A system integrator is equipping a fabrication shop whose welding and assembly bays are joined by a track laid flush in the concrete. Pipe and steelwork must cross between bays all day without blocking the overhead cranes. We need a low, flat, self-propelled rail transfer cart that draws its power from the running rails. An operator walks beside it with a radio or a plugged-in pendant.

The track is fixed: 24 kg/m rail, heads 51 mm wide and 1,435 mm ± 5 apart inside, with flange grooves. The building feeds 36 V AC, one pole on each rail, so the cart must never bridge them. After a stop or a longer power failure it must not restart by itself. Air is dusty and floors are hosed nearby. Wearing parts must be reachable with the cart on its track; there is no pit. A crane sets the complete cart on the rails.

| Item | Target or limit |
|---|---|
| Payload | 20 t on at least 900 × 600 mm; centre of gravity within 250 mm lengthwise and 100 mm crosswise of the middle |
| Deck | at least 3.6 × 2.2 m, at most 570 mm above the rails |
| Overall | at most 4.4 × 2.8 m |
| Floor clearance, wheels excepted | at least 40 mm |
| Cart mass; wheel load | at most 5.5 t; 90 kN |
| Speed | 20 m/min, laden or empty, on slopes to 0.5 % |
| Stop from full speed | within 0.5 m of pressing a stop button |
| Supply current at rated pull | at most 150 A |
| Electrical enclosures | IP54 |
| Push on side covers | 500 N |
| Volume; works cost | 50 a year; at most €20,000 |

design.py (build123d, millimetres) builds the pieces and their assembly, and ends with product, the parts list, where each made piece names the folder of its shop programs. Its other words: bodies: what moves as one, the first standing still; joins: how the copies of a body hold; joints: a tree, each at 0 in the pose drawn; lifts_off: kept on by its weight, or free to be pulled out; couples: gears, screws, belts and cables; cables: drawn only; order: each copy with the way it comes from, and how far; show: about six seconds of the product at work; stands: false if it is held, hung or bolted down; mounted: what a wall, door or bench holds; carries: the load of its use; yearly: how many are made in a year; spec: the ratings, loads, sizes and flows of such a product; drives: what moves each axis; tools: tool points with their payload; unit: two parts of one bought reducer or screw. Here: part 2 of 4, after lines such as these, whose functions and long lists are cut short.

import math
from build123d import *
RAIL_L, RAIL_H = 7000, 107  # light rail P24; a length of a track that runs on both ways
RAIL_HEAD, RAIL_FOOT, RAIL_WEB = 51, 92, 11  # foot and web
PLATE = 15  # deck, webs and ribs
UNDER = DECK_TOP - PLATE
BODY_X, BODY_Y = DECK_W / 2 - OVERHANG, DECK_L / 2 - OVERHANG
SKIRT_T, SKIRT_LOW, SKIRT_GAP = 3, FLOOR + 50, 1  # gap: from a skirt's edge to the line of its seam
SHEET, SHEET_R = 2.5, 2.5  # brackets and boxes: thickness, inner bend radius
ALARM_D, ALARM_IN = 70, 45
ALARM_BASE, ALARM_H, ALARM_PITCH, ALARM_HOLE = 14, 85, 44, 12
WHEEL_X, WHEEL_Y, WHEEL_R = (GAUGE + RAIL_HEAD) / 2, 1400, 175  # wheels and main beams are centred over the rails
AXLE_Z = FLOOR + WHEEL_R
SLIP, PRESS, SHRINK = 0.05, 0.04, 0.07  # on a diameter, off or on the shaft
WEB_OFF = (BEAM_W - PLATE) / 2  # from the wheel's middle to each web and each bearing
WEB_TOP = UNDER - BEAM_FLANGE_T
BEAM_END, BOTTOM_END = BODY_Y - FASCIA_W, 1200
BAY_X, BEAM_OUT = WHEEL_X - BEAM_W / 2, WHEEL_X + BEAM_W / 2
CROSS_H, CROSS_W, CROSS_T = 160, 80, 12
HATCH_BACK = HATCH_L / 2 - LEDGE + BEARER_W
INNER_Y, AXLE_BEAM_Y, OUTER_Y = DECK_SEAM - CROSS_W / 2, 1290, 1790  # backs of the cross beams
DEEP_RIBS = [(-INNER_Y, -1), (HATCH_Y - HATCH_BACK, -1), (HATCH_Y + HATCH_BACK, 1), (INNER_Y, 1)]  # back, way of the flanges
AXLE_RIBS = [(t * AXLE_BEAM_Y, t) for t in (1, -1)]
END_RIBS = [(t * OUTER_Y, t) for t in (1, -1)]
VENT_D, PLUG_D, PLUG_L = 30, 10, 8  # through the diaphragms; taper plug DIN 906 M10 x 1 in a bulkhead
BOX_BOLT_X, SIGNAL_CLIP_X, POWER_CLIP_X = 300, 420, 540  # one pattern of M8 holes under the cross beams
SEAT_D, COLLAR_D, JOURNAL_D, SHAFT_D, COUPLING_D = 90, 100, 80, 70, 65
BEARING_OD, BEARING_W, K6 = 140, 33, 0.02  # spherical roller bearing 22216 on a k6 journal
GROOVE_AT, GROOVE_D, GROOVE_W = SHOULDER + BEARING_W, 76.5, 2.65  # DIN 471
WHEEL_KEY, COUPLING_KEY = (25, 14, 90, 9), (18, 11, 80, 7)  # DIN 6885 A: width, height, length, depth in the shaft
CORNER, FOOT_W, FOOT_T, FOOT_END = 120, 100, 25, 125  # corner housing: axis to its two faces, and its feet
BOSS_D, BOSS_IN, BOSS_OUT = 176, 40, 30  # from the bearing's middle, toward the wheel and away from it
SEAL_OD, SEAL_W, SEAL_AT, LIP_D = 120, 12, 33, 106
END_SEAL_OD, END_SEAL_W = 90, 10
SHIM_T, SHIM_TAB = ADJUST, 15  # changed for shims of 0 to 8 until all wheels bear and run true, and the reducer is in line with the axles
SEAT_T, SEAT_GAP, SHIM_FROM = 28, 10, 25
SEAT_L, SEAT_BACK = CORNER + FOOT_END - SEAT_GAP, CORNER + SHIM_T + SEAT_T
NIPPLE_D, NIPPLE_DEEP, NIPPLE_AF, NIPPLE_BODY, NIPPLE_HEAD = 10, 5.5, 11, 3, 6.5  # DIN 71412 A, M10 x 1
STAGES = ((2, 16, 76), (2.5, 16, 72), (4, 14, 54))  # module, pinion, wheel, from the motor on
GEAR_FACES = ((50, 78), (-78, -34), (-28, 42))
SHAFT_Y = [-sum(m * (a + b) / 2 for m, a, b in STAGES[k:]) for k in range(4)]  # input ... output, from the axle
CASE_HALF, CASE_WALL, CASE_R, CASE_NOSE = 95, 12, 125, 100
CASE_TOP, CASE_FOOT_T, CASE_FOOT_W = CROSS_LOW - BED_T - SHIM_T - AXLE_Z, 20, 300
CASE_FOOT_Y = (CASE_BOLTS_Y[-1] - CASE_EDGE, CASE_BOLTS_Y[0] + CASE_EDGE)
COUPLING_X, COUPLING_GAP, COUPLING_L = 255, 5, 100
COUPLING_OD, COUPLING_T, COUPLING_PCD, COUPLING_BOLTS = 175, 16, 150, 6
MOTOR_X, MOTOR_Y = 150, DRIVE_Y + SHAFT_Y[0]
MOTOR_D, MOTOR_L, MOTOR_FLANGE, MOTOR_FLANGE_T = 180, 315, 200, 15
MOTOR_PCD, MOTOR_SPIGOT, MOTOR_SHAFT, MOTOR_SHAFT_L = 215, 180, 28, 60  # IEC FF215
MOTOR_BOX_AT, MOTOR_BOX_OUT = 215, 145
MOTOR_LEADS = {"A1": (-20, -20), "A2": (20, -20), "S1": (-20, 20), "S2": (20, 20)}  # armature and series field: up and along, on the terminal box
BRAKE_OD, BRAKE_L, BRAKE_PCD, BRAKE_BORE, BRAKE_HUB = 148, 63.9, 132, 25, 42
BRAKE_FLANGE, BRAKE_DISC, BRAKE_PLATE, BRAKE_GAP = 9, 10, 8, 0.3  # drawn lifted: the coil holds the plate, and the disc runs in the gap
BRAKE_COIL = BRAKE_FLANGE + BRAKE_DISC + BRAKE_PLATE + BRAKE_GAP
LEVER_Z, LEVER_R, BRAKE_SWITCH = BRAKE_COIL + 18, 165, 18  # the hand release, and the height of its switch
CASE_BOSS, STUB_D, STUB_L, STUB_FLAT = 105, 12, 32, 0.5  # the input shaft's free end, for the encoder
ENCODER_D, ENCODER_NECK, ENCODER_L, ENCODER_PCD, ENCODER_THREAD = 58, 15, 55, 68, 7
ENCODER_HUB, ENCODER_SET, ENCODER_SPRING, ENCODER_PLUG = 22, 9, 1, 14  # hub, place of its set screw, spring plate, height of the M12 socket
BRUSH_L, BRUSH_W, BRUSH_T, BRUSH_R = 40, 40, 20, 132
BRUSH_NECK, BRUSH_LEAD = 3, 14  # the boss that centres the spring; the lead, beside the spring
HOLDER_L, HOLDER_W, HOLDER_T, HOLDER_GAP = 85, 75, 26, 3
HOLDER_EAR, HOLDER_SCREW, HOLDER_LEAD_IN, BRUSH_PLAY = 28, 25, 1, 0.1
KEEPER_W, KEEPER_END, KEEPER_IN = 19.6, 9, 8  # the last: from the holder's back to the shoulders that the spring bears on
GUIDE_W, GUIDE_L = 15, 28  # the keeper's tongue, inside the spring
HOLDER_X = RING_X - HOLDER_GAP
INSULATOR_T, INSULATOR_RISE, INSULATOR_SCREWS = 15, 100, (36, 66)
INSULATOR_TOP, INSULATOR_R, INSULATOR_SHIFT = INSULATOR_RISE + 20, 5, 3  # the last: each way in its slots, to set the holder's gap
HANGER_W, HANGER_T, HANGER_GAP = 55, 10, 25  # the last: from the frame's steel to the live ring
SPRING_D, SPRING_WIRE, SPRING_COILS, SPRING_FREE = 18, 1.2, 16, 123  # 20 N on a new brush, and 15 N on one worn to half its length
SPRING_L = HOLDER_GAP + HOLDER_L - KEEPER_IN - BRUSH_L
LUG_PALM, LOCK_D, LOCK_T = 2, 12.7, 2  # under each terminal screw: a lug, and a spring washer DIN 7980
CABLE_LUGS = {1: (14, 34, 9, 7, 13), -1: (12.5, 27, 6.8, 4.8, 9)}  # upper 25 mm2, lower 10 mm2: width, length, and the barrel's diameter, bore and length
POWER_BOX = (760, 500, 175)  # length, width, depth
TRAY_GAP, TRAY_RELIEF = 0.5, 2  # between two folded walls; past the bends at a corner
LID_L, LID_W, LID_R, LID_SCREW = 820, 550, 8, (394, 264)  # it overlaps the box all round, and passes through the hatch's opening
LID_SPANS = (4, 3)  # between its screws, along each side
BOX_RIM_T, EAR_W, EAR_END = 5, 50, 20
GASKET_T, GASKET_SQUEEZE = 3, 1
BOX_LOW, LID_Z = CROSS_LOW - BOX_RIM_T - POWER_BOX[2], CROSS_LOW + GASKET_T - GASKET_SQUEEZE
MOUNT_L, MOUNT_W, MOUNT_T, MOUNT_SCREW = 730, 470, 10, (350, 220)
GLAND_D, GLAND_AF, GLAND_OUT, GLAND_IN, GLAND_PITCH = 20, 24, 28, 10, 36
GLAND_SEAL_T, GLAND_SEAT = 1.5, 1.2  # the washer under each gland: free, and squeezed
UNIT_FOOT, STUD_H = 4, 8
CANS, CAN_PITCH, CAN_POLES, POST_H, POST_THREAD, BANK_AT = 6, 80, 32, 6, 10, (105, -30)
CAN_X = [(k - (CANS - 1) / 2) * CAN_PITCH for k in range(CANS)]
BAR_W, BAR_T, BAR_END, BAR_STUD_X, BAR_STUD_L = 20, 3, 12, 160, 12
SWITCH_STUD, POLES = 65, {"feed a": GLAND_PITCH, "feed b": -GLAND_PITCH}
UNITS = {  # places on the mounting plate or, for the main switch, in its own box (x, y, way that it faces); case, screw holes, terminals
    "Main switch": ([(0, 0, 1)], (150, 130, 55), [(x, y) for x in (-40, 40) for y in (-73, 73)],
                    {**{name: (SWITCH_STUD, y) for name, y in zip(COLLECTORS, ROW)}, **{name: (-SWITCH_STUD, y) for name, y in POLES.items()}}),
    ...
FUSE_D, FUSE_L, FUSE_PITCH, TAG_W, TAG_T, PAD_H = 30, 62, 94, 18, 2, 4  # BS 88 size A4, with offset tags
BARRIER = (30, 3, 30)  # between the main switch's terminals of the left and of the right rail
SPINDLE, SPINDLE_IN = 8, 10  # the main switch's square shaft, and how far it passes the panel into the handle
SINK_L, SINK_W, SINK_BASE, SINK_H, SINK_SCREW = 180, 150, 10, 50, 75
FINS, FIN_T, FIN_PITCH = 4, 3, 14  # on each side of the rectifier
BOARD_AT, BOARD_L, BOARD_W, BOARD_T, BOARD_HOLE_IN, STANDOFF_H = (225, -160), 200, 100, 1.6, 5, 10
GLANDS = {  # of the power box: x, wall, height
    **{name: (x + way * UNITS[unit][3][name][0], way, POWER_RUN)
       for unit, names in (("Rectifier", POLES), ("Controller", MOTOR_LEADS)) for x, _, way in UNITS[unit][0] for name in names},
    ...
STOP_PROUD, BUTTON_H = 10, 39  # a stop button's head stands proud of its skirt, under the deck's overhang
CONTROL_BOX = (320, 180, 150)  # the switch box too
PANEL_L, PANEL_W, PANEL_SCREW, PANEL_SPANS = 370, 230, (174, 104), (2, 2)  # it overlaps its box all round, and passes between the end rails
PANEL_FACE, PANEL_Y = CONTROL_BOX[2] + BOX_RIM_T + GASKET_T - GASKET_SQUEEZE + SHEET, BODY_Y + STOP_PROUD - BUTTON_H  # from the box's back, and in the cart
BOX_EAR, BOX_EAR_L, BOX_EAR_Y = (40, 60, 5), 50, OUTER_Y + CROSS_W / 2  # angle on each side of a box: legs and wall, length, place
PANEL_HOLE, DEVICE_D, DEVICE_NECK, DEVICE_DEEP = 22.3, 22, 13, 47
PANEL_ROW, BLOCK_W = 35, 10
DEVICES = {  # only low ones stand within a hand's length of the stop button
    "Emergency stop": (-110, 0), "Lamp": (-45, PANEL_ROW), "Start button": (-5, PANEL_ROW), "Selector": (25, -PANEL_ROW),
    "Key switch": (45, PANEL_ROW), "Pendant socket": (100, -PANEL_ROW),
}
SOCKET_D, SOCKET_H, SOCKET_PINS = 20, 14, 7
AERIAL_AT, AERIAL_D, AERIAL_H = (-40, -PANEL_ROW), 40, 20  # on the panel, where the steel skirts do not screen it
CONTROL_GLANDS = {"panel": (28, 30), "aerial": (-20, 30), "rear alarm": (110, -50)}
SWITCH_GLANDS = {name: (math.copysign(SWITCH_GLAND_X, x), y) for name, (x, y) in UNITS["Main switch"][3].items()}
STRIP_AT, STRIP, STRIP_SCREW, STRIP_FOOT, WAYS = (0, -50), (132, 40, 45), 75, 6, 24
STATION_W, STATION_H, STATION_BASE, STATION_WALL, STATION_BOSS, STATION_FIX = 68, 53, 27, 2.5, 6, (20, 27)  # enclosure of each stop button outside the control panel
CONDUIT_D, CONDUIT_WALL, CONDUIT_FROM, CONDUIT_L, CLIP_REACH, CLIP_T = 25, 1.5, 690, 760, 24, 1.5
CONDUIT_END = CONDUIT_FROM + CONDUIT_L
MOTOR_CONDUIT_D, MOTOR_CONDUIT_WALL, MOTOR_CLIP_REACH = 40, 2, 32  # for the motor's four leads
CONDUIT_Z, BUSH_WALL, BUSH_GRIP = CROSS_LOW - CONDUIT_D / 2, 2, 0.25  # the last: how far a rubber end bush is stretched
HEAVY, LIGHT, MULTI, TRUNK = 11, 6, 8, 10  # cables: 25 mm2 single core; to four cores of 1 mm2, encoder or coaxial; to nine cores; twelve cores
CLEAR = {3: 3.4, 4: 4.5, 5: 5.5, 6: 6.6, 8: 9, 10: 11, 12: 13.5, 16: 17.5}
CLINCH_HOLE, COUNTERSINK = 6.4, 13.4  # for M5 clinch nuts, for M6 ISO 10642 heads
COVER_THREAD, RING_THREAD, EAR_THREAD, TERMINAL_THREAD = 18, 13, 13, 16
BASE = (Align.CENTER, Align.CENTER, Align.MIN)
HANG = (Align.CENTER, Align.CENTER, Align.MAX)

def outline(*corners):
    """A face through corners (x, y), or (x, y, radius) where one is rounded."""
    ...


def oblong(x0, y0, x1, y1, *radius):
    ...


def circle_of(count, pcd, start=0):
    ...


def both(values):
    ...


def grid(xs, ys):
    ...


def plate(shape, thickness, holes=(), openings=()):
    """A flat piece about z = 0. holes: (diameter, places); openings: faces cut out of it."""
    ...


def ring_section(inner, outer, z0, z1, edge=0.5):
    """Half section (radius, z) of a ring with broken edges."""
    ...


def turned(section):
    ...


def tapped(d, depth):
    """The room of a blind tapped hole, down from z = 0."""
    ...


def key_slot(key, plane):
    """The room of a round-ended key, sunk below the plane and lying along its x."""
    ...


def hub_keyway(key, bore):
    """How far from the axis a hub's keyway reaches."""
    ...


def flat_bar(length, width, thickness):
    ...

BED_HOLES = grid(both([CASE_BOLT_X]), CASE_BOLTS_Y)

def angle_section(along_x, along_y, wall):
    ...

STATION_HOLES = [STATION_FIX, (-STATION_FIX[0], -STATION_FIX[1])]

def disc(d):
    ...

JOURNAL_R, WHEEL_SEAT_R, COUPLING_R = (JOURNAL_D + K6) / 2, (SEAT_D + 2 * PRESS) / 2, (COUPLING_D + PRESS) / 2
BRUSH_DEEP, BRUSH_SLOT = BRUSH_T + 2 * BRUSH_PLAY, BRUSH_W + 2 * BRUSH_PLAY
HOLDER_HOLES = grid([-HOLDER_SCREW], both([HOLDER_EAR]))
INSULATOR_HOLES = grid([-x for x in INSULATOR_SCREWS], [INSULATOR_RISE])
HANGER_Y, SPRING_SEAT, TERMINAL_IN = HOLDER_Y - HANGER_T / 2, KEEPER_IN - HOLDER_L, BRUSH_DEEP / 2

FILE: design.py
def make_brush_holder():
    """Its guide runs right through: it is bolted on empty and set to the ring once, and a brush goes in from behind, lug and all."""
    side, mouth = BRUSH_SLOT / 2, BRUSH_SLOT / 2 + HOLDER_LEAD_IN
    half = [(0, side), (HOLDER_LEAD_IN - HOLDER_L, side), (-HOLDER_L, mouth)]
    with BuildPart() as holder:
        extrude(oblong(-HOLDER_L, -HOLDER_W / 2, 0, HOLDER_W / 2), -HOLDER_T)
        extrude(outline(*half, *[(x, -y) for x, y in half[::-1]]), -BRUSH_DEEP, mode=Mode.SUBTRACT)
        with Locations(*HOLDER_HOLES):
            add(tapped(6, EAR_THREAD), mode=Mode.SUBTRACT)
        with Locations(*[Plane((-HOLDER_L, y, -TERMINAL_IN), z_dir=(-1, 0, 0)) for y in both([HOLDER_EAR])]):
            add(tapped(8, TERMINAL_THREAD), mode=Mode.SUBTRACT)
    return holder.part


KEEPER_HEEL, KEEPER_TIP = -HOLDER_EAR - SHEET / 2, KEEPER_IN + GUIDE_L
KEEPER_TONGUE = [(KEEPER_IN, KEEPER_W / 2), (KEEPER_IN, GUIDE_W / 2), (KEEPER_TIP - 8, GUIDE_W / 2), (KEEPER_TIP, GUIDE_W / 2 - 3)]  # half of it: depth, across


def make_spring_keeper():
    """It lies on z = 0 under the brush's lug, and its tongue points into the guide: that one screw frees lead, spring and brush."""
    inner = KEEPER_HEEL + SHEET
    section = outline((KEEPER_END, 0), (KEEPER_END, SHEET), (KEEPER_HEEL, SHEET, SHEET + SHEET_R), (KEEPER_HEEL, -KEEPER_TIP), (inner, -KEEPER_TIP), (inner, 0, SHEET_R))
    with BuildPart() as keeper:
        extrude(Plane.XZ * section, KEEPER_W / 2, both=True)
        for s in (1, -1):
            waste = outline(*[(s * y, -depth) for depth, y in [*KEEPER_TONGUE, (KEEPER_TIP, KEEPER_W / 2)]])
            extrude(Plane.YZ * waste, 2 * HOLDER_EAR, both=True, mode=Mode.SUBTRACT)
        Hole(CLEAR[8] / 2)
    return keeper.part


def make_brush_insulator():
    with BuildSketch() as slots:
        with Locations(*INSULATOR_HOLES):
            SlotCenterToCenter(2 * INSULATOR_SHIFT, CLEAR[8])
    return plate(oblong(-HOLDER_L, -HOLDER_W / 2, 0, INSULATOR_TOP, INSULATOR_R), INSULATOR_T, [(CLEAR[6], HOLDER_HOLES)], [slots.sketch])


def make_brush_hanger():
    """Hooks under the inner web, over the brush."""
    web, edge, low = BAY_X - HOLDER_X, SEAT_BACK, INSULATOR_RISE - 25
    front, back = HOLDER_GAP - HANGER_GAP, web - HANGER_W
    shape = outline((front, low, 5), (front, edge - 25), (web + PLATE, edge), (web, edge), (web, edge + 90), (web - 20, edge + 90), (back, edge), (back, low + 25), (back + 25, low))
    return plate(shape, HANGER_T, [(8, INSULATOR_HOLES)])


def make_brush_spring():
    # Drawn as the room of its coils at their fitted length
    with BuildPart() as spring:
        Cylinder(SPRING_D / 2, SPRING_L, align=BASE)
        Hole(SPRING_D / 2 - SPRING_WIRE)
    return spring.part


def make_carbon_brush():
    with BuildPart() as brush:
        Box(BRUSH_L, BRUSH_W, BRUSH_T, align=(Align.MAX, Align.CENTER, Align.CENTER))
        chamfer(brush.edges().filter_by(Axis.X), 1)
        with Locations(Plane.YZ.offset(-BRUSH_L)):
            Cylinder(GUIDE_W / 2, BRUSH_NECK, align=HANG)
    return brush.part


def ring_lug(width, length, d, bore, barrel):
    """A tube pressed flat at one end; the wire leaves along +x."""
    end = length - width / 2
    throat = Plane.YZ.offset(end - barrel) * Pos(0, d / 2)
    with BuildPart() as lug:
        with BuildSketch():
            Circle(width / 2)
            with Locations((width / 4, 0)):
                Rectangle(width / 2 + 0.2, width)
            Circle(4.2, mode=Mode.SUBTRACT)
        extrude(amount=LUG_PALM)
        with BuildSketch(Plane.YZ.offset(width / 2) * Pos(0, LUG_PALM / 2)):
            RectangleRounded(width, LUG_PALM, 0.2 * LUG_PALM)
        with BuildSketch(throat):
            RectangleRounded(d, d, d / 2 - 0.02)
        loft()
        with Locations(throat):
            Cylinder(d / 2, barrel, align=BASE)
            Cylinder(bore / 2, barrel, align=BASE, mode=Mode.SUBTRACT)
        with Locations((end - barrel + 1.3, 0, d)):
            Cylinder(0.8, d, mode=Mode.SUBTRACT)  # to see that the wire is home
    return lug.part


def make_cable_lug():
    return ring_lug(*CABLE_LUGS[1])


def make_brush_lug():
    return ring_lug(*CABLE_LUGS[-1])


def make_spring_washer():
    """Of square section, drawn pressed flat."""
    with BuildPart() as washer:
        Cylinder(LOCK_D / 2, LOCK_T, align=BASE)
        Hole(LOCK_D / 2 - LOCK_T)
        with Locations(Location((LOCK_D / 2, 0, LOCK_T / 2), (30, 0, 0))):
            Box(LOCK_D / 2, 0.34, 4 * LOCK_T, mode=Mode.SUBTRACT)  # the slanting split
    return washer.part


# ================================================================ boxes
def tray(length, width, depth):
    """Folded from one sheet: its floor's outside lies on z = 0."""
    # Its four corners and their reliefs are TIG welded tight; the beads are not drawn
    bend = SHEET + SHEET_R
    with BuildPart() as box:
        Box(length - 2 * bend, width - 2 * bend, SHEET, align=BASE)
        for turn in range(4):
            half, span = (length / 2, width / 2) if turn % 2 == 0 else (width / 2, length / 2)
            wall = outline((half - 2 * bend, 0), (half, 0, bend), (half, depth), (half - SHEET, depth), (half - SHEET, SHEET, SHEET_R), (half - 2 * bend, SHEET))
            extrude(Rot(0, 0, 90 * turn) * (Plane.XZ * wall), span - SHEET - TRAY_GAP, both=True)
        with GridLocations(length, width, 2, 2):
            Box(*[2 * (bend + TRAY_RELIEF)] * 3, mode=Mode.SUBTRACT)  # corner reliefs
    return box.part


def round_lid(reaches, spans):
    """Places of the screws along the four edges of a lid."""
    xs, ys = ([reach * (2 * k / count - 1) for k in range(count + 1)] for reach, count in zip(reaches, spans))
    return grid(xs, both(ys[:1])) + grid(both(xs[:1]), ys[1:-1])


LID_HOLES, PANEL_HOLES = round_lid(LID_SCREW, LID_SPANS), round_lid(PANEL_SCREW, PANEL_SPANS)
BOX_HOLES = grid(both([BOX_BOLT_X]), both([HATCH_BACK + CROSS_W / 2]))
MOUNT_HOLES = grid(both(MOUNT_SCREW[:1]), both(MOUNT_SCREW[1:]))
GLAND_HOLE = GLAND_D + 0.2


def make_power_box():
    """It has no vents: the heat leaves through the mounting plate and the walls."""
    with BuildPart() as box:
        add(tray(*POWER_BOX))
        with Locations(*[(x, y, SHEET) for x, y in MOUNT_HOLES]):
            Hole(CLEAR[6] / 2, SHEET)
        with Locations(*[Plane((x, t * POWER_BOX[1] / 2, z - BOX_LOW), z_dir=(0, t, 0)) for x, t, z in GLANDS.values()]):
            Hole(GLAND_HOLE / 2, SHEET)
    return box.part


def lid_outline():
    return oblong(-LID_L / 2, -LID_W / 2, LID_L / 2, LID_W / 2, LID_R)


def box_mouth(box):
    x, y = box[0] / 2 - SHEET, box[1] / 2 - SHEET
    return oblong(-x, -y, x, y, SHEET_R)


def make_box_rim():
    """Welded tight all round the power box's mouth: a flat seat for the gasket, with four ears that hang under the cross beams."""
    reach = BOX_HOLES[-1][1] + EAR_END
    with BuildSketch() as shape:
        add(lid_outline())
        for x in both([BOX_BOLT_X]):
            add(oblong(x - EAR_W / 2, -reach, x + EAR_W / 2, reach, 10))
    return plate(shape.sketch, BOX_RIM_T, [(CLINCH_HOLE, LID_HOLES), (CLEAR[8], BOX_HOLES)], [box_mouth(POWER_BOX)])


def make_lid_gasket():
    """Closed-cell EPDM sponge, stuck to the lid and drawn at its free thickness."""
    return plate(lid_outline(), GASKET_T, [(CLEAR[5], LID_HOLES)], [box_mouth(POWER_BOX)])


def make_power_box_lid():
    return plate(lid_outline(), SHEET, [(CLEAR[5], LID_HOLES)])


def unit_holes(name, k):
    """The screw holes of a unit's k-th copy on the mounting plate."""
    x, y, way = UNITS[name][0][k]
    return [(x + way * u, y + way * v) for u, v in UNITS[name][2]]


SINK_AT, SINK_HOLES = UNITS["Rectifier"][0][0][:2], grid(both([SINK_SCREW]), [0])
BOARD_HOLES = grid(both([BOARD_L / 2 - BOARD_HOLE_IN]), both([BOARD_W / 2 - BOARD_HOLE_IN])) + [(0, 0)]
ON_PLATE = [(name, k) for name in UNITS if name not in ("Main switch", "Rectifier") for k in range(len(UNITS[name][0]))]
MOUNT_TAPS = {
    6: MOUNT_HOLES,
    5: [p for unit in ON_PLATE for p in unit_holes(*unit)] + [(SINK_AT[0] + x, SINK_AT[1] + y) for x, y in SINK_HOLES],
    3: [(BOARD_AT[0] + x, BOARD_AT[1] + y) for x, y in BOARD_HOLES],
}


def make_mounting_plate():
    return plate(oblong(-MOUNT_L / 2, -MOUNT_W / 2, MOUNT_L / 2, MOUNT_W / 2, 5), MOUNT_T, MOUNT_TAPS.items())


def sink_section():
    """Corners of the extrusion: a base, with fins on both sides of the rectifier's bed."""
    half = [(SINK_W / 2, 0)]
    for k in range(FINS):
        y = SINK_W / 2 - k * FIN_PITCH
        half += [(y, SINK_BASE)] * (k > 0) + [(y, SINK_H), (y - FIN_T, SINK_H), (y - FIN_T, SINK_BASE)]
    return half + [(-y, z) for y, z in half[::-1]]


def make_heat_sink():
    with BuildPart() as sink:
        extrude(Plane.YZ * outline(*sink_section()), SINK_L / 2, both=True)
        for d, places in ((CLEAR[5], SINK_HOLES), (5, UNITS["Rectifier"][2])):
            with Locations(*places):
                Hole(d / 2)
    return sink.part


BAR_HOLES, BAR_STUDS = grid(CAN_X, [0]), grid(both([BAR_STUD_X]), [0])


def make_bus_bar():
    """It joins one pole of all the capacitors; the current comes in at one stud and leaves at the other."""
    with BuildPart() as bar:
        add(flat_bar(2 * (CAN_X[-1] + BAR_END), BAR_W, BAR_T))
        for d, places in ((CLEAR[5], BAR_HOLES), (6, BAR_STUDS)):
            with Locations(*places):
                Hole(d / 2)
    return bar.part


def make_relay_board():
    with BuildPart() as board:
        extrude(oblong(-BOARD_L / 2, -BOARD_W / 2, BOARD_L / 2, BOARD_W / 2), BOARD_T)
        with Locations(*BOARD_HOLES):
            Hole(1.6)
    return board.part


STRIP_HOLES, SWITCH_HOLES = grid(both([STRIP_SCREW]), STRIP_AT[1:]), UNITS["Main switch"][2]


def end_box(glands, unit_screws):
    """Its floor is the back wall, and +y is up. It hangs by two ears outside, so its only holes are those that glands and sealed screws fill."""
    with BuildPart() as box:
        add(tray(*CONTROL_BOX))
        for d, places in ((GLAND_HOLE, glands.values()), (CLINCH_HOLE, unit_screws)):
            with Locations(*[(x, y, SHEET) for x, y in places]):
                Hole(d / 2, SHEET)
    return box.part


def make_control_box():
    return end_box(CONTROL_GLANDS, STRIP_HOLES)


def make_switch_box():
    return end_box(SWITCH_GLANDS, SWITCH_HOLES)


def panel_outline():
    return oblong(-PANEL_L / 2, -PANEL_W / 2, PANEL_L / 2, PANEL_W / 2, LID_R)


def end_rim():
    """Welded tight all round its box's mouth, and of the same metal: a flat seat for the gasket."""
    return plate(panel_outline(), BOX_RIM_T, [(CLINCH_HOLE, PANEL_HOLES)], [box_mouth(CONTROL_BOX)])


def make_control_rim():
    return end_rim()


def make_switch_rim():
    return end_rim()


def box_ear():
    """Angle along x with its heel on the axis; the leg on z is welded to the box's side."""
    with BuildPart() as ear:
        extrude(Plane.YZ * angle_section(*BOX_EAR), BOX_EAR_L / 2, both=True)
        with Locations((0, BOX_EAR[0] / 2)):
            Hole(CLEAR[8] / 2)
    return ear.part


def make_control_ear():
    return box_ear()


def make_switch_ear():
    return box_ear()


def make_panel_gasket():
    """Closed-cell EPDM sponge, stuck to the panel and drawn at its free thickness."""
    return plate(panel_outline(), GASKET_T, [(CLEAR[5], PANEL_HOLES)], [box_mouth(CONTROL_BOX)])


def end_panel(*holes):
    """What is mounted in it comes with its own sealing ring."""
    # Those rings are not drawn
    return plate(panel_outline(), SHEET, [(CLEAR[5], PANEL_HOLES), *holes])


def make_control_panel():
    return end_panel((PANEL_HOLE, DEVICES.values()), (GLAND_HOLE, [AERIAL_AT]))


def make_switch_panel():
    return end_panel((PANEL_HOLE, [(0, 0)]))


def conduit(length, d=CONDUIT_D, wall=CONDUIT_WALL):
    with BuildPart() as tube:
        Cylinder(d / 2, length, align=BASE)
        Hole(d / 2 - wall)
    return tube.part


def make_conduit():
    return conduit(CONDUIT_L)


def make_long_conduit():
    return conduit(2 * CONDUIT_END)


def make_motor_conduit():
    return conduit(CONDUIT_L, MOTOR_CONDUIT_D, MOTOR_CONDUIT_WALL)


# ================================================================ bought: track and running gear
def make_rail():
    head, foot, web = RAIL_HEAD / 2, RAIL_FOOT / 2, RAIL_WEB / 2
    half = [(foot, 0), (foot, 7, 3), (web, 17, 8), (web, RAIL_H - 28, 6), (head, RAIL_H - 22, 2), (head, RAIL_H, 9)]
    with BuildPart() as rail:
        extrude(Plane.XZ * outline(*half, *[(-c[0], *c[1:]) for c in half[::-1]]), RAIL_L / 2, both=True)
    return rail.part


RACE_R, ROLLER_D, ROLLER_L, ROLLER_TILT, ROLLERS = 63.5, 13, 12, 8, 18


def make_bearing_outer_ring():
    with BuildPart() as ring:
        Cylinder(BEARING_OD / 2, BEARING_W)
        chamfer(ring.edges().filter_by(GeomType.CIRCLE), 1.5)
        Sphere(RACE_R, mode=Mode.SUBTRACT)
    return ring.part


def make_bearing_inner_ring():
    # The two rows of rollers turn with it, and their cage is left out
    reach = math.sqrt((RACE_R - 0.1) ** 2 - (ROLLER_L / 2) ** 2) - ROLLER_D / 2
    r, z = JOURNAL_D / 2, BEARING_W / 2
    with BuildPart() as ring:
        add(turned([(r, 1.5 - z), (r + 1.5, -z), (48.5, -z), (51.5, 0), (48.5, z), (r + 1.5, z), (r, z - 1.5)]))
        for tilt in (ROLLER_TILT, -ROLLER_TILT):
            with PolarLocations(0, ROLLERS), Locations(Rot(0, tilt, 0) * Pos(reach, 0, 0)):
                Cylinder(ROLLER_D / 2, ROLLER_L)
    return ring.part


def lip_seal(shaft, bore, width):
    """Type A; its air side lies on z = 0."""
    # Drawn as fitted: the free lip is smaller than its shaft, and the case larger than its bore
    r, h = shaft / 2, (bore - shaft) / 2
    case = [(0.93, 0), (1, 0.1), (1, 0.9), (0.93, 1), (0.76, 1), (0.72, 0.95), (0.72, 0.28)]
    lip = [(0.3, 0.28), (0.25, 0.42), (0.4, 0.6), (0.4, 0.75), (0.3, 0.95), (0.23, 0.95), (0, 0.72), (0.205, 0.28), (0.22, 0)]
    return turned([(r + a * h, b * width) for a, b in case] + [(r + a * width, b * width) for a, b in lip])


def make_housing_seal():
    return lip_seal(COLLAR_D, SEAL_OD, SEAL_W)


def make_cover_seal():
    return lip_seal(SHAFT_D, END_SEAL_OD, END_SEAL_W)


def make_circlip():
    inner, lug, width, gap = GROOVE_D / 2, 8.6, 7.4, 9.3
    with BuildPart() as ring:
        with BuildSketch():
            with Locations((0, 0.2 * width)):
                Circle(inner + 0.8 * width)
            with Locations((0, -0.6 * inner)):
                Rectangle(gap + 12, inner, align=(Align.CENTER, Align.MAX))
            Circle(inner + lug, mode=Mode.INTERSECT)
            Circle(inner, mode=Mode.SUBTRACT)
            Rectangle(gap, 2 * inner, align=(Align.CENTER, Align.MAX), mode=Mode.SUBTRACT)
            with Locations((0, 3.5 - inner - lug)), GridLocations(gap + 6, 0, 2, 1):
                Circle(1.5, mode=Mode.SUBTRACT)  # for the pliers
        extrude(amount=2.5)
    return ring.part


def parallel_key(key):
    with BuildPart() as bar:
        with BuildSketch():
            SlotOverall(key[2], key[0])
        extrude(amount=key[1])
    return bar.part


def make_wheel_key():
    return parallel_key(WHEEL_KEY)


def make_coupling_key():
    return parallel_key(COUPLING_KEY)


def make_grease_nipple():
    with BuildPart() as nipple:
        Cylinder(NIPPLE_D / 2, NIPPLE_DEEP, align=HANG)
        chamfer(nipple.edges().group_by(Axis.Z)[0], 0.6)
        with BuildSketch():
            RegularPolygon(NIPPLE_AF / 2, 6, major_radius=False, rotation=30)
        extrude(amount=NIPPLE_BODY)
        with BuildSketch(Plane.XZ.shift_origin((0, 0, NIPPLE_BODY))):
            Polygon((0, 0), (3, 0), (2.45, 1.4), (2.45, 2.8), (NIPPLE_HEAD / 2, 3.8), (NIPPLE_HEAD / 2, 4.9), (1.6, 7.5), (0, 7.5), align=None)
        revolve(axis=Axis.Z)
        with Locations((0, 0, NIPPLE_BODY + 7.5)):
            Cylinder(1, 1, mode=Mode.SUBTRACT)
            with Locations((0, 0, -0.9)):
                Sphere(0.9)  # the ball that closes it
        with Locations((0, 0, -NIPPLE_DEEP)):
            Cylinder(1.25, NIPPLE_DEEP + NIPPLE_BODY, align=BASE, mode=Mode.SUBTRACT)
    return nipple.part


def make_vent_plug():
    with BuildPart() as plug:
        Cylinder(PLUG_D / 2, PLUG_L, align=HANG)
        chamfer(plug.edges().filter_by(GeomType.CIRCLE), 0.6)
        with Locations((0, 0, -PLUG_L / 2)):
            add(hexagon(5, PLUG_L), mode=Mode.SUBTRACT)
    return plug.part


COUPLING_HOLES = circle_of(COUPLING_BOLTS, COUPLING_PCD, 30)


def make_coupling_half():
    """Crowned hub in its toothed sleeve; the flange's face lies on z = 0."""
    end, bore = COUPLING_GAP + COUPLING_L, COUPLING_D / 2
    section = [(50, 0), (COUPLING_OD / 2, 0), (COUPLING_OD / 2, COUPLING_T), (60, COUPLING_T, 2), (60, 70), (54, 78), (47, 78),
               (47, end - 2), (45, end), (bore + 1, end), (bore, end - 1), (bore, COUPLING_GAP), (50, COUPLING_GAP)]
    with BuildPart() as half:
        add(turned(section))
        extrude(oblong(0, -COUPLING_KEY[0] / 2, hub_keyway(COUPLING_KEY, COUPLING_D), COUPLING_KEY[0] / 2), end, mode=Mode.SUBTRACT)
        with Locations(*COUPLING_HOLES):
            Hole(5.1)
    return half.part


# ================================================================ bought: reducer, motor, brake and encoder
CASE_IN = CASE_HALF - CASE_WALL
SHAFTS = ((25, 28), (30, 35), (45, 50), (75, 88))  # journal and body, input ... output
MOTOR_HOLES, BRAKE_HOLES = circle_of(4, MOTOR_PCD, 45), circle_of(3, BRAKE_PCD, 30)
ENCODER_HOLES = circle_of(2, ENCODER_PCD)
PAD_T, QUILL_D, OUTPUT_BOSS = 20, 45, 115


def make_reducer_case():
    """About the output shaft, in the cart's own directions."""
    nose, under = SHAFT_Y[0] - CASE_NOSE, CASE_TOP - CASE_FOOT_T
    with BuildPart() as case:
        extrude(Plane.YZ * outline((CASE_R, under), (CASE_R, -CASE_R, 100), (nose, -CASE_R, 80), (nose, under)), CASE_HALF, both=True)
        extrude(Plane.XY.offset(under) * oblong(-CASE_FOOT_W / 2, CASE_FOOT_Y[0], CASE_FOOT_W / 2, CASE_FOOT_Y[1], 15), CASE_FOOT_T)
        for y, d, reach in zip(SHAFT_Y, (80, 85, 100, 170), (CASE_BOSS,) * 3 + (OUTPUT_BOSS,)):
            with Locations(Plane.YZ * Pos(y, 0)):
                Cylinder(d / 2, 2 * reach)
        for y in (-55, -158):
            extrude(Plane.XZ.offset(-y) * outline((-140, under), (-CASE_HALF, 75), (CASE_HALF, 75), (140, under)), 6, both=True)
        pad = Plane((-MOTOR_X, SHAFT_Y[0], 0), x_dir=(0, 0, 1), z_dir=(-1, 0, 0))
        extrude(pad * oblong(*[-MOTOR_FLANGE / 2] * 2, *[MOTOR_FLANGE / 2] * 2, 20), -PAD_T)
        extrude(pad * disc(150), CASE_HALF - MOTOR_X)
        with BuildSketch(Plane.XZ.offset(-nose)):  # oil level and filler plugs, toward the skirt
            with Locations((-50, 0), (-50, 85)):
                RegularPolygon(14, 6)
        extrude(amount=10)
        inside = CASE_R - CASE_WALL
        extrude(Plane.YZ * oblong(nose + CASE_WALL, -inside, inside, inside, 90), CASE_IN, both=True, mode=Mode.SUBTRACT)
        for y, (journal, _), reach in zip(SHAFT_Y, SHAFTS, (CASE_HALF + 1,) * 3 + (OUTPUT_BOSS,)):
            with Locations(Plane.YZ * Pos(y, 0)):
                Cylinder(journal / 2 + 0.05, 2 * reach, mode=Mode.SUBTRACT)
        with Locations(pad):
            CounterBoreHole(QUILL_D / 2 + 0.05, MOTOR_SPIGOT / 2, 5, MOTOR_X - CASE_IN)
            with Locations(*MOTOR_HOLES):
                Hole(6, PAD_T)
        with Locations(Plane((CASE_BOSS, SHAFT_Y[0], 0), x_dir=(0, 0, 1), z_dir=(1, 0, 0))):
            Hole(STUB_D / 2 + 0.05, CASE_BOSS - CASE_HALF)
            with Locations(*ENCODER_HOLES):
                Hole(1.5, ENCODER_THREAD)
        with Locations(*[(x, y, CASE_TOP) for x, y in BED_HOLES]):
            Hole(CLEAR[16] / 2, CASE_FOOT_T)
    return case.part


def gear_shaft(k):
    """Shaft k with the wheel of the stage before it and its own pinion, each as its pitch cylinder."""
    journal, body = SHAFTS[k]
    with BuildPart() as shaft:
        Cylinder(journal / 2, 2 * CASE_HALF)
        Cylinder(body / 2, 2 * CASE_IN - 0.2)
        for stage, which in ((k - 1, 2), (k, 1)):
            if 0 <= stage < len(STAGES):
                radius, (start, end) = STAGES[stage][0] * STAGES[stage][which] / 2 - 0.2, GEAR_FACES[stage]
                extrude(Plane.XY.offset(start) * disc(2 * radius), end - start)
                for face in (start, end) if which == 2 else ():
                    add(turned(ring_section(body + 25, 2 * radius - 35, face - (end - start) / 3, face + (end - start) / 3, 3)), mode=Mode.SUBTRACT)
    return shaft.part

def make_reducer_input():
    with BuildPart() as shaft:
        add(gear_shaft(0))
        add(turned([(0, CASE_IN - 3), (28, CASE_IN - 3), (28, CASE_IN - 0.1), (QUILL_D / 2, CASE_IN - 0.1), (QUILL_D / 2, MOTOR_X - 6), (0, MOTOR_X - 6)]))
        with Locations((0, 0, MOTOR_X)):
            Hole(MOTOR_SHAFT / 2, MOTOR_SHAFT_L + 2)
            Box(MOTOR_SHAFT / 2 + 3.3, 8, MOTOR_SHAFT_L + 2, align=(Align.MIN, Align.CENTER, Align.MAX), mode=Mode.SUBTRACT)
        r, end = (STUB_D - SLIP) / 2, -CASE_BOSS - STUB_L
        add(turned([(0, 0), (r, 0), (r, end + 1), (r - 1, end), (0, end)]))
        with Locations((0, STUB_FLAT - STUB_D / 2, -CASE_BOSS - ENCODER_SET)):  # a flat for the encoder's set screw
            Box(STUB_D, STUB_D, ENCODER_SET, align=(Align.CENTER, Align.MAX, Align.CENTER), mode=Mode.SUBTRACT)
    return shaft.part


def make_reducer_second_shaft():
    return gear_shaft(1)


def make_reducer_third_shaft():
    return gear_shaft(2)


OUTPUT_END = COUPLING_X - COUPLING_GAP


def make_reducer_output():
    with BuildPart() as shaft:
        add(gear_shaft(3))
        Cylinder(SHAFTS[3][0] / 2, 2 * (OUTPUT_END - COUPLING_L))
        Cylinder(COUPLING_R, 2 * OUTPUT_END)
        for s in (1, -1):
            add(key_slot(COUPLING_KEY, Plane((COUPLING_R, 0, s * (OUTPUT_END - COUPLING_L / 2)), x_dir=(0, 0, 1), z_dir=(1, 0, 0))), mode=Mode.SUBTRACT)
    return shaft.part


MOTOR_END_T, ARMATURE_D, ARMATURE = 25, 110, (55, 205)


def make_motor_stator():
    """The flange's face lies on z = 0, the tail points to +z and the terminal box to +y."""
    half = MOTOR_FLANGE / 2
    with BuildPart() as stator:
        add(turned([(0, -4), (MOTOR_SPIGOT / 2 - 0.02, -4), (MOTOR_SPIGOT / 2 - 0.02, 0), (MOTOR_D / 2, 1), (MOTOR_D / 2, 225), (MOTOR_D / 2 + 2, 225),
                    (MOTOR_D / 2 + 2, 285), (MOTOR_D / 2, 285), (MOTOR_D / 2, MOTOR_L, 8), (0, MOTOR_L)]))  # with the band over the brushes
        extrude(oblong(-half, -half, half, half, 20), MOTOR_FLANGE_T)
        extrude(Plane.XZ.offset(-70) * oblong(-42, MOTOR_BOX_AT - 55, 42, MOTOR_BOX_AT + 55, 8), 85 - MOTOR_BOX_OUT)
        with Locations(*[Plane((x, MOTOR_BOX_OUT, MOTOR_BOX_AT + z), z_dir=(0, 1, 0)) for x, z in MOTOR_LEADS.values()]):
            Cylinder(12, 20, align=HANG)
        with Locations((0, 0, MOTOR_END_T)):
            Cylinder(MOTOR_D / 2 - 10, MOTOR_L - 2 * MOTOR_END_T, align=BASE, mode=Mode.SUBTRACT)
        with BuildSketch(Plane.XY.offset(ARMATURE[0])):  # four field poles
            with PolarLocations(68, 4):
                Rectangle(36, 62)
            Circle(MOTOR_D / 2 - 5, mode=Mode.INTERSECT)
            Circle(ARMATURE_D / 2 + 1, mode=Mode.SUBTRACT)
        extrude(amount=ARMATURE[1] - ARMATURE[0])
        Hole(15.05)
        with Locations(*[(x, y, MOTOR_FLANGE_T) for x, y in MOTOR_HOLES]):
            Hole(CLEAR[12] / 2, MOTOR_FLANGE_T)
        with Locations(*[(x, y, MOTOR_L) for x, y in BRAKE_HOLES]):
            Hole(3, 20)
    return stator.part


def make_motor_rotor():
    """Armature and commutator, with a key at each end of the shaft."""
    front, back, hub = MOTOR_END_T + 0.1, MOTOR_L - MOTOR_END_T - 0.1, MOTOR_L + BRAKE_FLANGE + BRAKE_GAP / 2
    tail = hub + 30
    steps = [(MOTOR_SHAFT / 2 - 0.01, -MOTOR_SHAFT_L, -5), (15, -5, front), (20, front, 35), (48, 35, ARMATURE[0]), (ARMATURE_D / 2, *ARMATURE),
             (48, ARMATURE[1], 225), (40, 225, 280), (20, 280, back), (15, back, hub), (BRAKE_BORE / 2, hub, tail)]
    with BuildPart() as rotor:
        add(turned([(0, -MOTOR_SHAFT_L), *[(r, z) for r, *ends in steps for z in ends], (0, tail)]))
        for d, middle, length in ((MOTOR_SHAFT, -32, 45), (BRAKE_BORE, tail - 17, 22)):
            with BuildSketch(Plane((0, 0, middle), x_dir=(0, 0, 1), z_dir=(1, 0, 0))):
                SlotOverall(length, 7.98)
            extrude(amount=d / 2 + 3)
    return rotor.part


def make_brake_body():
    """Friction flange and coil body, with the hand release. That lever locks for towing, and its switch then opens the stop loop."""
    r = BRAKE_OD / 2
    with BuildPart() as body:
        Cylinder(r, BRAKE_FLANGE, align=BASE)
        add(turned([(0, BRAKE_COIL), (r, BRAKE_COIL), (r, BRAKE_L - 1.5), (r - 1.5, BRAKE_L), (0, BRAKE_L)]))
        with BuildSketch(Plane.XY.offset(LEVER_Z)):
            Circle(r + 6)
            Rectangle(2 * BRAKE_OD, BRAKE_OD, align=(Align.CENTER, Align.MAX), mode=Mode.INTERSECT)
        extrude(amount=8, both=True)
        with Locations(Plane((0, -r, LEVER_Z), z_dir=(0, -1, 0))):
            Cylinder(5, LEVER_R - r, align=BASE)
        with Locations((0, -LEVER_R, LEVER_Z)):
            Sphere(12)
        with Locations((r, 0, LEVER_Z)):
            Box(2 * BRAKE_SWITCH, 40, 24)  # the switch and its cable's socket
        with Locations(*BRAKE_HOLES):
            Cylinder(5.5, BRAKE_COIL, align=BASE)
            Hole(3.2)
        Hole(BRAKE_HUB / 2 + 0.5)
    return body.part


def make_brake_plate():
    return plate(disc(BRAKE_OD - 1), BRAKE_PLATE, [(BRAKE_HUB + 1, [(0, 0)]), (11.4, BRAKE_HOLES)])


def make_brake_disc():
    with BuildPart() as rotor:
        Cylinder(BRAKE_PCD / 2 - 6.5, BRAKE_DISC, align=BASE)
        Cylinder(BRAKE_HUB / 2, 25, align=BASE)
        Hole(BRAKE_BORE / 2)
        Box(BRAKE_BORE / 2 + 3.3, 8, 25, align=(Align.MIN, Align.CENTER, Align.MIN), mode=Mode.SUBTRACT)
    return rotor.part


def make_encoder_body():
    """It rides on its hub; the two legs of its spring plate stand on z = 0 and keep it from turning."""
    r, toe = ENCODER_D / 2, ENCODER_PCD / 2 + 4.5
    leg = [(toe, 0), (toe, ENCODER_SPRING), (r - 1, ENCODER_SPRING), (r - 1, ENCODER_NECK), (r - 1 - ENCODER_SPRING, ENCODER_NECK), (r - 1 - ENCODER_SPRING, 0)]
    seat, floor = ENCODER_HUB / 2 + SLIP, STUB_L + 3
    with BuildPart() as body:
        add(turned([(0, floor), (seat, floor), (seat, ENCODER_NECK), (r, ENCODER_NECK), (r, ENCODER_L, 3), (6, ENCODER_L), (6, ENCODER_L + ENCODER_PLUG), (0, ENCODER_L + ENCODER_PLUG)]))
        for s in (1, -1):
            extrude(Plane.XZ * outline(*[(s * x, z) for x, z in leg]), 6, both=True)
        with Locations(*ENCODER_HOLES):
            Hole(CLEAR[3] / 2)
    return body.part


ENCODER_TAP = Plane((0, ENCODER_HUB / 2, ENCODER_SET), x_dir=(1, 0, 0), z_dir=(0, 1, 0))


def make_encoder_hub():
    with BuildPart() as hub:
        add(turned(ring_section(STUB_D, ENCODER_HUB, 3, STUB_L + 2)))
        with Locations(ENCODER_TAP):
            Hole(2, ENCODER_HUB / 2)
    return hub.part


# ================================================================ bought: electrical units and fittings
def unit_case(name, rounding):
    """A case on a screw-down foot."""
    _, (length, width, height), holes, _ = UNITS[name]
    x, y = (max(size / 2, *[p[k] + 7 for p in holes]) for k, size in enumerate((length, width)))
    with BuildPart() as case:
        extrude(oblong(-x, -y, x, y, 4), UNIT_FOOT)
        extrude(oblong(-length / 2, -width / 2, length / 2, width / 2, rounding), height)
        with Locations(*holes):
            Hole(CLEAR[5] / 2)
    return case.part


def cased_unit(name, rounding=4):
    """With its terminals on top."""
    _, (*_, height), _, terminals = UNITS[name]
    with BuildPart() as unit:
        add(unit_case(name, rounding))
        with Locations(*[(u, v, height) for u, v in terminals.values()]):
            Cylinder(8, STUD_H / 2, align=BASE)
            Cylinder(4, STUD_H, align=BASE)
    return unit.part


FUSE_HOLES, FUSE_Z = grid(both([FUSE_PITCH / 2]), POLES.values()), UNITS["Main switch"][1][2] + PAD_H
CAN_TOP = UNITS["Capacitor"][1][2] + POST_H


def make_fuse():
    with BuildPart() as fuse:
        extrude(oblong(-(FUSE_PITCH + TAG_W) / 2, -TAG_W / 2, (FUSE_PITCH + TAG_W) / 2, TAG_W / 2, 3), TAG_T)
        with Locations(Plane.YZ * Pos(0, FUSE_D / 2 + TAG_T / 2)):
            Cylinder(FUSE_D / 2, FUSE_L)
        with GridLocations(FUSE_PITCH, 0, 2, 1):
            Hole(CLEAR[8] / 2)
    return fuse.part


def make_main_switch():
    """Both fuses are bolted on its front, and are dead when it is open."""
    with BuildPart() as switch:
        add(cased_unit("Main switch", 4))
        Box(SPINDLE, SPINDLE, PANEL_FACE - SHEET + SPINDLE_IN, align=BASE)
        with Locations((SWITCH_STUD, 0, FUSE_Z - PAD_H)):
            Box(*BARRIER, align=BASE)
        with Locations(*[(x, y, FUSE_Z) for x, y in FUSE_HOLES]):
            Box(TAG_W - 2, TAG_W, PAD_H, align=HANG)
            Hole(4, TERMINAL_THREAD)
    return switch.part


def make_rectifier():
    return cased_unit("Rectifier")


def make_capacitor():
    with BuildPart() as can:
        add(unit_case("Capacitor", UNITS["Capacitor"][1][0] / 2 - 1))
        with Locations(*[(u, v, CAN_TOP) for u, v in UNITS["Capacitor"][3].values()]):
            Cylinder(6.5, POST_H, align=HANG)
            Hole(2.5, POST_THREAD)
    return can.part


def make_bar_stud():
    return turned([(0, 0), (3, 0), (3, BAR_STUD_L - 0.6), (2.4, BAR_STUD_L), (0, BAR_STUD_L)])


def make_precharger():
    return cased_unit("Precharger")


def make_contactor():
    return cased_unit("Contactor", 12)


def make_controller():
    return cased_unit("Controller", 10)


def make_control_fuse():
    return cased_unit("Control fuse")


def make_converter():
    return cased_unit("Converter")


def make_buffer():
    return cased_unit("Buffer")


def make_recorder():
    return cased_unit("Recorder", 8)


def make_receiver():
    return cased_unit("Receiver", 10)


def make_terminal_strip():
    length, width, height = STRIP
    with BuildPart() as strip:
        Box(2 * STRIP_SCREW + 14, width - 10, STRIP_FOOT, align=BASE)
        Box(length, width, height - 3, align=BASE)
        with GridLocations(length / WAYS, 0, WAYS, 1):
            Box(length / WAYS - 1, width - 10, height, align=BASE)
        with GridLocations(2 * STRIP_SCREW, 0, 2, 1):
            Hole(CLEAR[5] / 2)
    return strip.part


def make_alarm_base():
    with BuildPart() as base:
        Cylinder(ALARM_D / 2, ALARM_BASE, align=BASE)
        with GridLocations(ALARM_PITCH, 0, 2, 1):
            Cylinder(2.5, ALARM_BASE - 2, align=BASE, mode=Mode.SUBTRACT)
    return base.part


def make_alarm_lens():
    r, h = ALARM_D / 2 - 1, ALARM_H - ALARM_BASE
    return turned([(r - 2.5, 0), (r, 0), (r - 2, h, 10), (0, h), (0, h - 2.5), (r - 4.5, h - 2.5, 7.5)])


def panel_device(front, deep=DEVICE_NECK):
    """Its collar seats on z = 0; front: the half section before the panel."""
    r = DEVICE_D / 2
    return turned([(0, -deep), (r - 0.5, -deep), (r, 0.5 - deep), (r, 0), (14.5, 0), *front])


def make_contacts(blocks=1):
    """Coupling and contact blocks, which go on the neck of a button or switch behind its nut."""
    with BuildPart() as contacts:
        extrude(Plane.XY.offset(-DEVICE_NECK) * oblong(-14.75, -14.75, 14.75, 14.75, 2), -6)
        extrude(Plane.XY.offset(-DEVICE_NECK - 6) * oblong(-blocks * BLOCK_W / 2, -19, blocks * BLOCK_W / 2, 19), DEVICE_NECK + 6 - DEVICE_DEEP)
    return contacts.part


def make_emergency_stop():
    return panel_device([(14.5, 11, 1), (9, 11), (9, 20), (20, 20, 1.5), (20, BUTTON_H, 9), (0, BUTTON_H)])


def station_shell(depth):
    """Half of the enclosure, closed at z = 0."""
    half, inner = STATION_W / 2, STATION_W / 2 - STATION_WALL
    with BuildPart() as shell:
        extrude(oblong(-half, -half, half, half, 5), depth)
        extrude(Plane.XY.offset(STATION_WALL) * oblong(-inner, -inner, inner, inner, 3), depth, mode=Mode.SUBTRACT)
    return shell.part


STATION_ENTRY = Plane((0, -STATION_W / 2, STATION_BASE / 2), x_dir=(1, 0, 0), z_dir=(0, -1, 0))


def make_station_base():
    with BuildPart() as base:
        add(station_shell(STATION_BASE))
        with Locations(*STATION_HOLES):
            Hole(CLEAR[4] / 2, STATION_WALL + 1)
        with Locations(STATION_ENTRY):
            Cylinder(GLAND_D / 2 + 2, STATION_BOSS, align=HANG)
            Hole(GLAND_D / 2, STATION_BOSS)
    return base.part


def make_station_lid():
    # Its four captive corner screws and its seal are not drawn
    with BuildPart() as lid:
        add(station_shell(STATION_H - STATION_BASE))
        Hole(PANEL_HOLE / 2)
    return lid.part


def make_selector():
    with BuildPart() as selector:
        add(panel_device([(14.5, 9, 1), (11.5, 9), (11.5, 13, 1), (0, 13)]))
        extrude(oblong(-3.5, -12, 3.5, 14, 3), 25)
    return selector.part


def make_switch_handle():
    with BuildPart() as handle:
        add(panel_device([(35, 0), (35, 14, 3), (0, 14)]))
        extrude(oblong(-8, -35, 8, 35, 6), 34)
        with Locations((0, 0, SPINDLE_IN + 2)):
            Box(SPINDLE + 0.2, SPINDLE + 0.2, SPINDLE_IN + 2 + DEVICE_NECK, align=HANG, mode=Mode.SUBTRACT)
        with Locations(Plane.YZ * Pos(0, 24)), GridLocations(18, 0, 3, 1):
            Hole(4)  # for padlocks
    return handle.part


def make_key_switch():
    with BuildPart() as switch:
        add(panel_device([(14.5, 11, 1), (9, 11), (9, 18), (0, 18)]))
        extrude(Plane.YZ * outline((-4, 18), (4, 18), (11, 28, 4), (11, 42, 6), (-11, 42, 6), (-11, 28, 4)), 1.2, both=True)
    return switch.part


def make_start_button():
    return panel_device([(14.5, 11, 1), (11.5, 11), (11.5, 14, 1), (0, 14)])


def make_lamp():
    return panel_device([(14.5, 12, 4), (0, 12)], DEVICE_DEEP)


def make_pendant_socket():
    r = SOCKET_D / 2
    with BuildPart() as socket:
        add(panel_device([(14.5, 3), (r, 3), (r, SOCKET_H), (r - 1.5, SOCKET_H), (r - 1.5, 4), (0, 4)], DEVICE_DEEP))
        with PolarLocations(5, SOCKET_PINS):
            Cylinder(0.75, SOCKET_H - 2, align=BASE)
    return socket.part


def make_pendant_cap():
    """While no pendant is plugged in, it bridges the two pins of the pendant's stop button."""
    return turned([(SOCKET_D / 2, 5), (13, 5), (13, 24, 3), (0, 24), (0, SOCKET_H), (SOCKET_D / 2, SOCKET_H)])


def hexagon(across, height, bore=0):
    with BuildPart() as prism:
        with BuildSketch():
            RegularPolygon(across / 2, 6, major_radius=False)
            if bore:
                Circle(bore / 2, mode=Mode.SUBTRACT)
        extrude(amount=height)
    return prism.part


def make_device_nut():
    return hexagon(27, 6, DEVICE_D)


def make_gland():
    with BuildPart() as gland:
        add(turned([(6, -GLAND_IN), (GLAND_D / 2, -GLAND_IN), (GLAND_D / 2, 12), (11.5, 12), (11.5, GLAND_OUT, 5), (6, GLAND_OUT)]))
        add(hexagon(GLAND_AF, 6, GLAND_D - 1))
    return gland.part


def make_gland_washer():
    with BuildPart() as washer:
        Cylinder(GLAND_AF / 2, GLAND_SEAL_T, align=BASE)
        Hole(GLAND_D / 2)
    return washer.part


def make_gland_nut():
    return hexagon(26, 6, GLAND_D)


def make_aerial():
    return turned([(0, -GLAND_IN), (GLAND_D / 2, -GLAND_IN), (GLAND_D / 2, 0), (AERIAL_D / 2, 0), (AERIAL_D / 2 - 2, AERIAL_H, 8), (0, AERIAL_H)])


def one_hole_clip(d, reach=CLIP_REACH):
    """Its tab lies on z = 0 with the screw on the axis; what it holds runs along y at +x."""
    r = d / 2
    with BuildPart() as clip:
        with BuildSketch(Plane.XZ):
            add(oblong(-10, 0, reach - r, CLIP_T))
            add(oblong(reach - r - CLIP_T, 0, reach, r))
            with Locations((reach, r)):
                Circle(r + CLIP_T)
                Circle(r, mode=Mode.SUBTRACT)
            add(oblong(reach - r, -r, reach + 2 * r, r), mode=Mode.SUBTRACT)
        extrude(amount=10, both=True)
        Hole(CLEAR[8] / 2)
    return clip.part


def make_conduit_clip():
    return one_hole_clip(CONDUIT_D)


def make_motor_conduit_clip():
    return one_hole_clip(MOTOR_CONDUIT_D, MOTOR_CLIP_REACH)


def make_cable_clip():
    return one_hole_clip(LIGHT)


def end_bush(d):
    r = d / 2
    return turned([(r - BUSH_WALL, 0), (r - BUSH_WALL, 3, 1), (r + BUSH_WALL, 3, 1), (r + BUSH_WALL, -10), (r - BUSH_GRIP, -10), (r - BUSH_GRIP, 0)])


def make_conduit_bush():
    return end_bush(CONDUIT_D)


def make_motor_conduit_bush():
    return end_bush(MOTOR_CONDUIT_D)


def make_standoff():
    with BuildPart() as post:
        add(hexagon(5.5, STANDOFF_H))
        Cylinder(1.5, 6, align=HANG)
        with Locations((0, 0, STANDOFF_H)):
            Hole(1.5, 7)
    return post.part


def make_clinch_nut():
    return turned([(2.5, -0.9), (CLINCH_HOLE / 2, -0.9), (CLINCH_HOLE / 2, 0), (4.35, 0), (4.35, 2), (2.5, 2)])


def make_washer(bore, outer, thickness):
    with BuildPart() as washer:
        Cylinder(outer / 2, thickness, align=BASE)
        Hole(bore / 2)
    return washer.part


def make_coupling_nut():
    with BuildPart() as nut:
        add(hexagon(16, 8.4, 10))
        add(turned([(5, 8.4), (7.5, 8.4), (7.5, 11.4, 1.1), (5, 11.4)]))  # the collar with the nylon ring
    return nut.part


def make_bracket_nut():
    return hexagon(10, 5.2, 6)


def make_stud_nut():
    return make_bracket_nut()


# Every screw that has no locking nut or spring washer goes in with threadlocker, which also seals those in the boxes' walls; it is not drawn
SCREWS = {  # standard, thread, length
    "Housing screw": ("ISO4762", 16, 55), "Wheel screw": ("ISO4762", 16, 70), "Reducer bolt": ("ISO4017", 16, 45),
    "Motor screw": ("ISO4762", 12, 30), "Coupling screw": ("ISO4762", 10, 45), "Cover screw": ("ISO4762", 8, 30),
    "Insulator screw": ("ISO4762", 8, 30), "Terminal screw": ("ISO4762", 8, 16), "Beam screw": ("ISO4762", 8, 12), "Box screw": ("ISO4762", 8, 16),
    "Brake screw": ("ISO4762", 6, 80), "Holder screw": ("ISO4762", 6, 25), "Ring screw": ("ISO10642", 6, 16),
    "Skirt screw": ("ISO7045", 6, 12), "Unit screw": ("ISO7045", 5, 12), "Sink screw": ("ISO7045", 5, 16), "Lid screw": ("ISO7045", 5, 12),
    "Station screw": ("ISO7045", 4, 10), "Board screw": ("ISO7045", 3, 6),
    "Keeper screw": ("ISO4762", 8, 20), "Encoder screw": ("ISO7045", 3, 6), "Encoder set screw": ("ISO4026", 4, 5),
}
PAN_HEADS = {3: (5.6, 2.4), 4: (8, 3.1), 5: (9.5, 3.7), 6: (12, 4.6)}
CAP_HEADS = {6: (10, 5), 8: (13, 6), 10: (16, 8), 12: (18, 10), 16: (24, 14)}  # diameter, key


def make_screw(name):
    standard, d, length = SCREWS[name]
    r = d / 2
    shank = [(0, -length), (r - 0.6, -length), (r, 0.6 - length)]
    with BuildPart() as screw:
        if standard == "ISO4762":
            head, key = CAP_HEADS[d]
            add(turned([*shank, (r, 0), (head / 2, 0), (head / 2, 0.9 * d), (head / 2 - 0.1 * d, d), (0, d)]))
            with Locations((0, 0, r)):
                add(hexagon(key, r), mode=Mode.SUBTRACT)
        elif standard == "ISO4017":
            add(turned([*shank, (r, 0), (0, 0)]))
            add(hexagon(1.5 * d, 0.625 * d))
        elif standard == "ISO4026":
            add(turned([*shank, (r, 0), (0, 0)]))
            with Locations((0, 0, -r)):
                add(hexagon(r, r), mode=Mode.SUBTRACT)
        elif standard == "ISO10642":
            add(turned([*shank, (r, r - COUNTERSINK / 2), (COUNTERSINK / 2, 0), (0, 0)]))
            with Locations((0, 0, -2.5)):
                add(hexagon(4, 2.5), mode=Mode.SUBTRACT)
        else:
            head, high = PAN_HEADS[d]
            add(turned([*shank, (r, 0), (head / 2, 0), (head / 2, high, 0.6 * high), (0, high)]))
            with Locations((0, 0, high)), PolarLocations(0, 2, angular_range=180):
                Box(d, 0.2 * d, high, mode=Mode.SUBTRACT)  # cross recess
    return screw.part


# ================================================================ places
X, Y, Z = Vector(1, 0, 0), Vector(0, 1, 0), Vector(0, 0, 1)
SIDES = (1, -1)
CORNERS = [(s, t) for t in SIDES for s in SIDES]  # side, end; the two at the front are driven
IDLE, DRIVEN = CORNERS[:2], CORNERS[2:]
WEBS = [(s, w) for s in SIDES for w in SIDES]  # side; outer or inner web
BEARINGS = [(s, t, w) for s, t in CORNERS for w in SIDES]
SEALED = [(s, t, -1) for s, t in DRIVEN]
BLIND = [b for b in BEARINGS if b not in SEALED]
CROSS_RIBS = DEEP_RIBS + AXLE_RIBS + END_RIBS
REAR_RIB = END_RIBS[0]
PLAIN_RIBS = [rib for rib in CROSS_RIBS if rib != REAR_RIB]
TAIL_DIAPHRAGMS = AXLE_RIBS + END_RIBS + [(t * BEAM_END, -t) for t in SIDES]
POCKETS, STOP_CORNERS = CORNERS[:2], CORNERS[2:]  # side skirts without and with a stop button
RUNS = {  # conduits from the power box to the ends: side, end, x of the clips' screws
    "rear signal": (1, 1, SIGNAL_CLIP_X), "front signal": (1, -1, SIGNAL_CLIP_X), "feed a": (-1, 1, SIGNAL_CLIP_X), "feed b": (-1, 1, BOX_BOLT_X), "brake": (-1, -1, SIGNAL_CLIP_X),
}
HAND, END = {1: "right", -1: "left"}, {1: "rear", -1: "front"}
*CLIP_Y, END_CLIP_Y = [back + CROSS_W / 2 for back in (INNER_Y, AXLE_BEAM_Y, OUTER_Y)]


def at(origin, x=X, z=Z):
    return Location(Plane(origin, x_dir=x, z_dir=z))


def upright(origin, along):
    """A plate standing up, with its own x along that way."""
    return at(origin, along, along.cross(Z))


def facing(origin, way):
    return at(origin, X if abs(way.Z) > 0.5 else Z, way)


def web_x(s, w):
    return s * (WHEEL_X + w * WEB_OFF)


def rib_y(back, way):
    return back + way * PLATE / 2


def diaphragm_at(s, back, way):
    return upright((s * WHEEL_X, rib_y(back, way), WEB_TOP), X)


def beam_at(back, way):
    return at((0, back, UNDER - CROSS_H / 2), way * X, way * Y)


def wheel_at(s, t):
    return facing((s * WHEEL_X, t * WHEEL_Y, AXLE_Z), s * X)


def housing_at(s, t, w):
    middle = (web_x(s, w), t * WHEEL_Y, AXLE_Z)
    return at(middle, t * Y if s * w == t else -Z, s * w * X)


def cover_at(s, t, w):
    return housing_at(s, t, w) * Pos(0, 0, BOSS_OUT)


def feet_at(s, t, w):
    """On the faces of a housing's two feet."""
    x, y, z = web_x(s, w), t * (WHEEL_Y - CORNER), AXLE_Z + CORNER
    return [at((x, y + t * SEAT_GAP, z), t * Y, -Z), at((x, y, z - SEAT_GAP), -Z, t * Y)]


def shims_at(s, t, w):
    """With their tabs away from the wheel."""
    planes = [Plane(foot).offset(-SHIM_T / 2) for foot in feet_at(s, t, w)]
    return [at(p.origin, p.x_dir, p.x_dir.cross(-s * w * X)) for p in planes]


def key_at(shaft, key, radius, z):
    return shaft * at((radius - key[3], 0, z), Z, X)


def angle_at(heel, face_leg, other_leg):
    """The leg with the holes runs along face_leg."""
    return at(heel, face_leg.cross(other_leg), other_leg)


def end_skirt_at(s, t):
    return upright((0, t * (BODY_Y - SKIRT_T / 2), SKIRT_LOW), s * X)
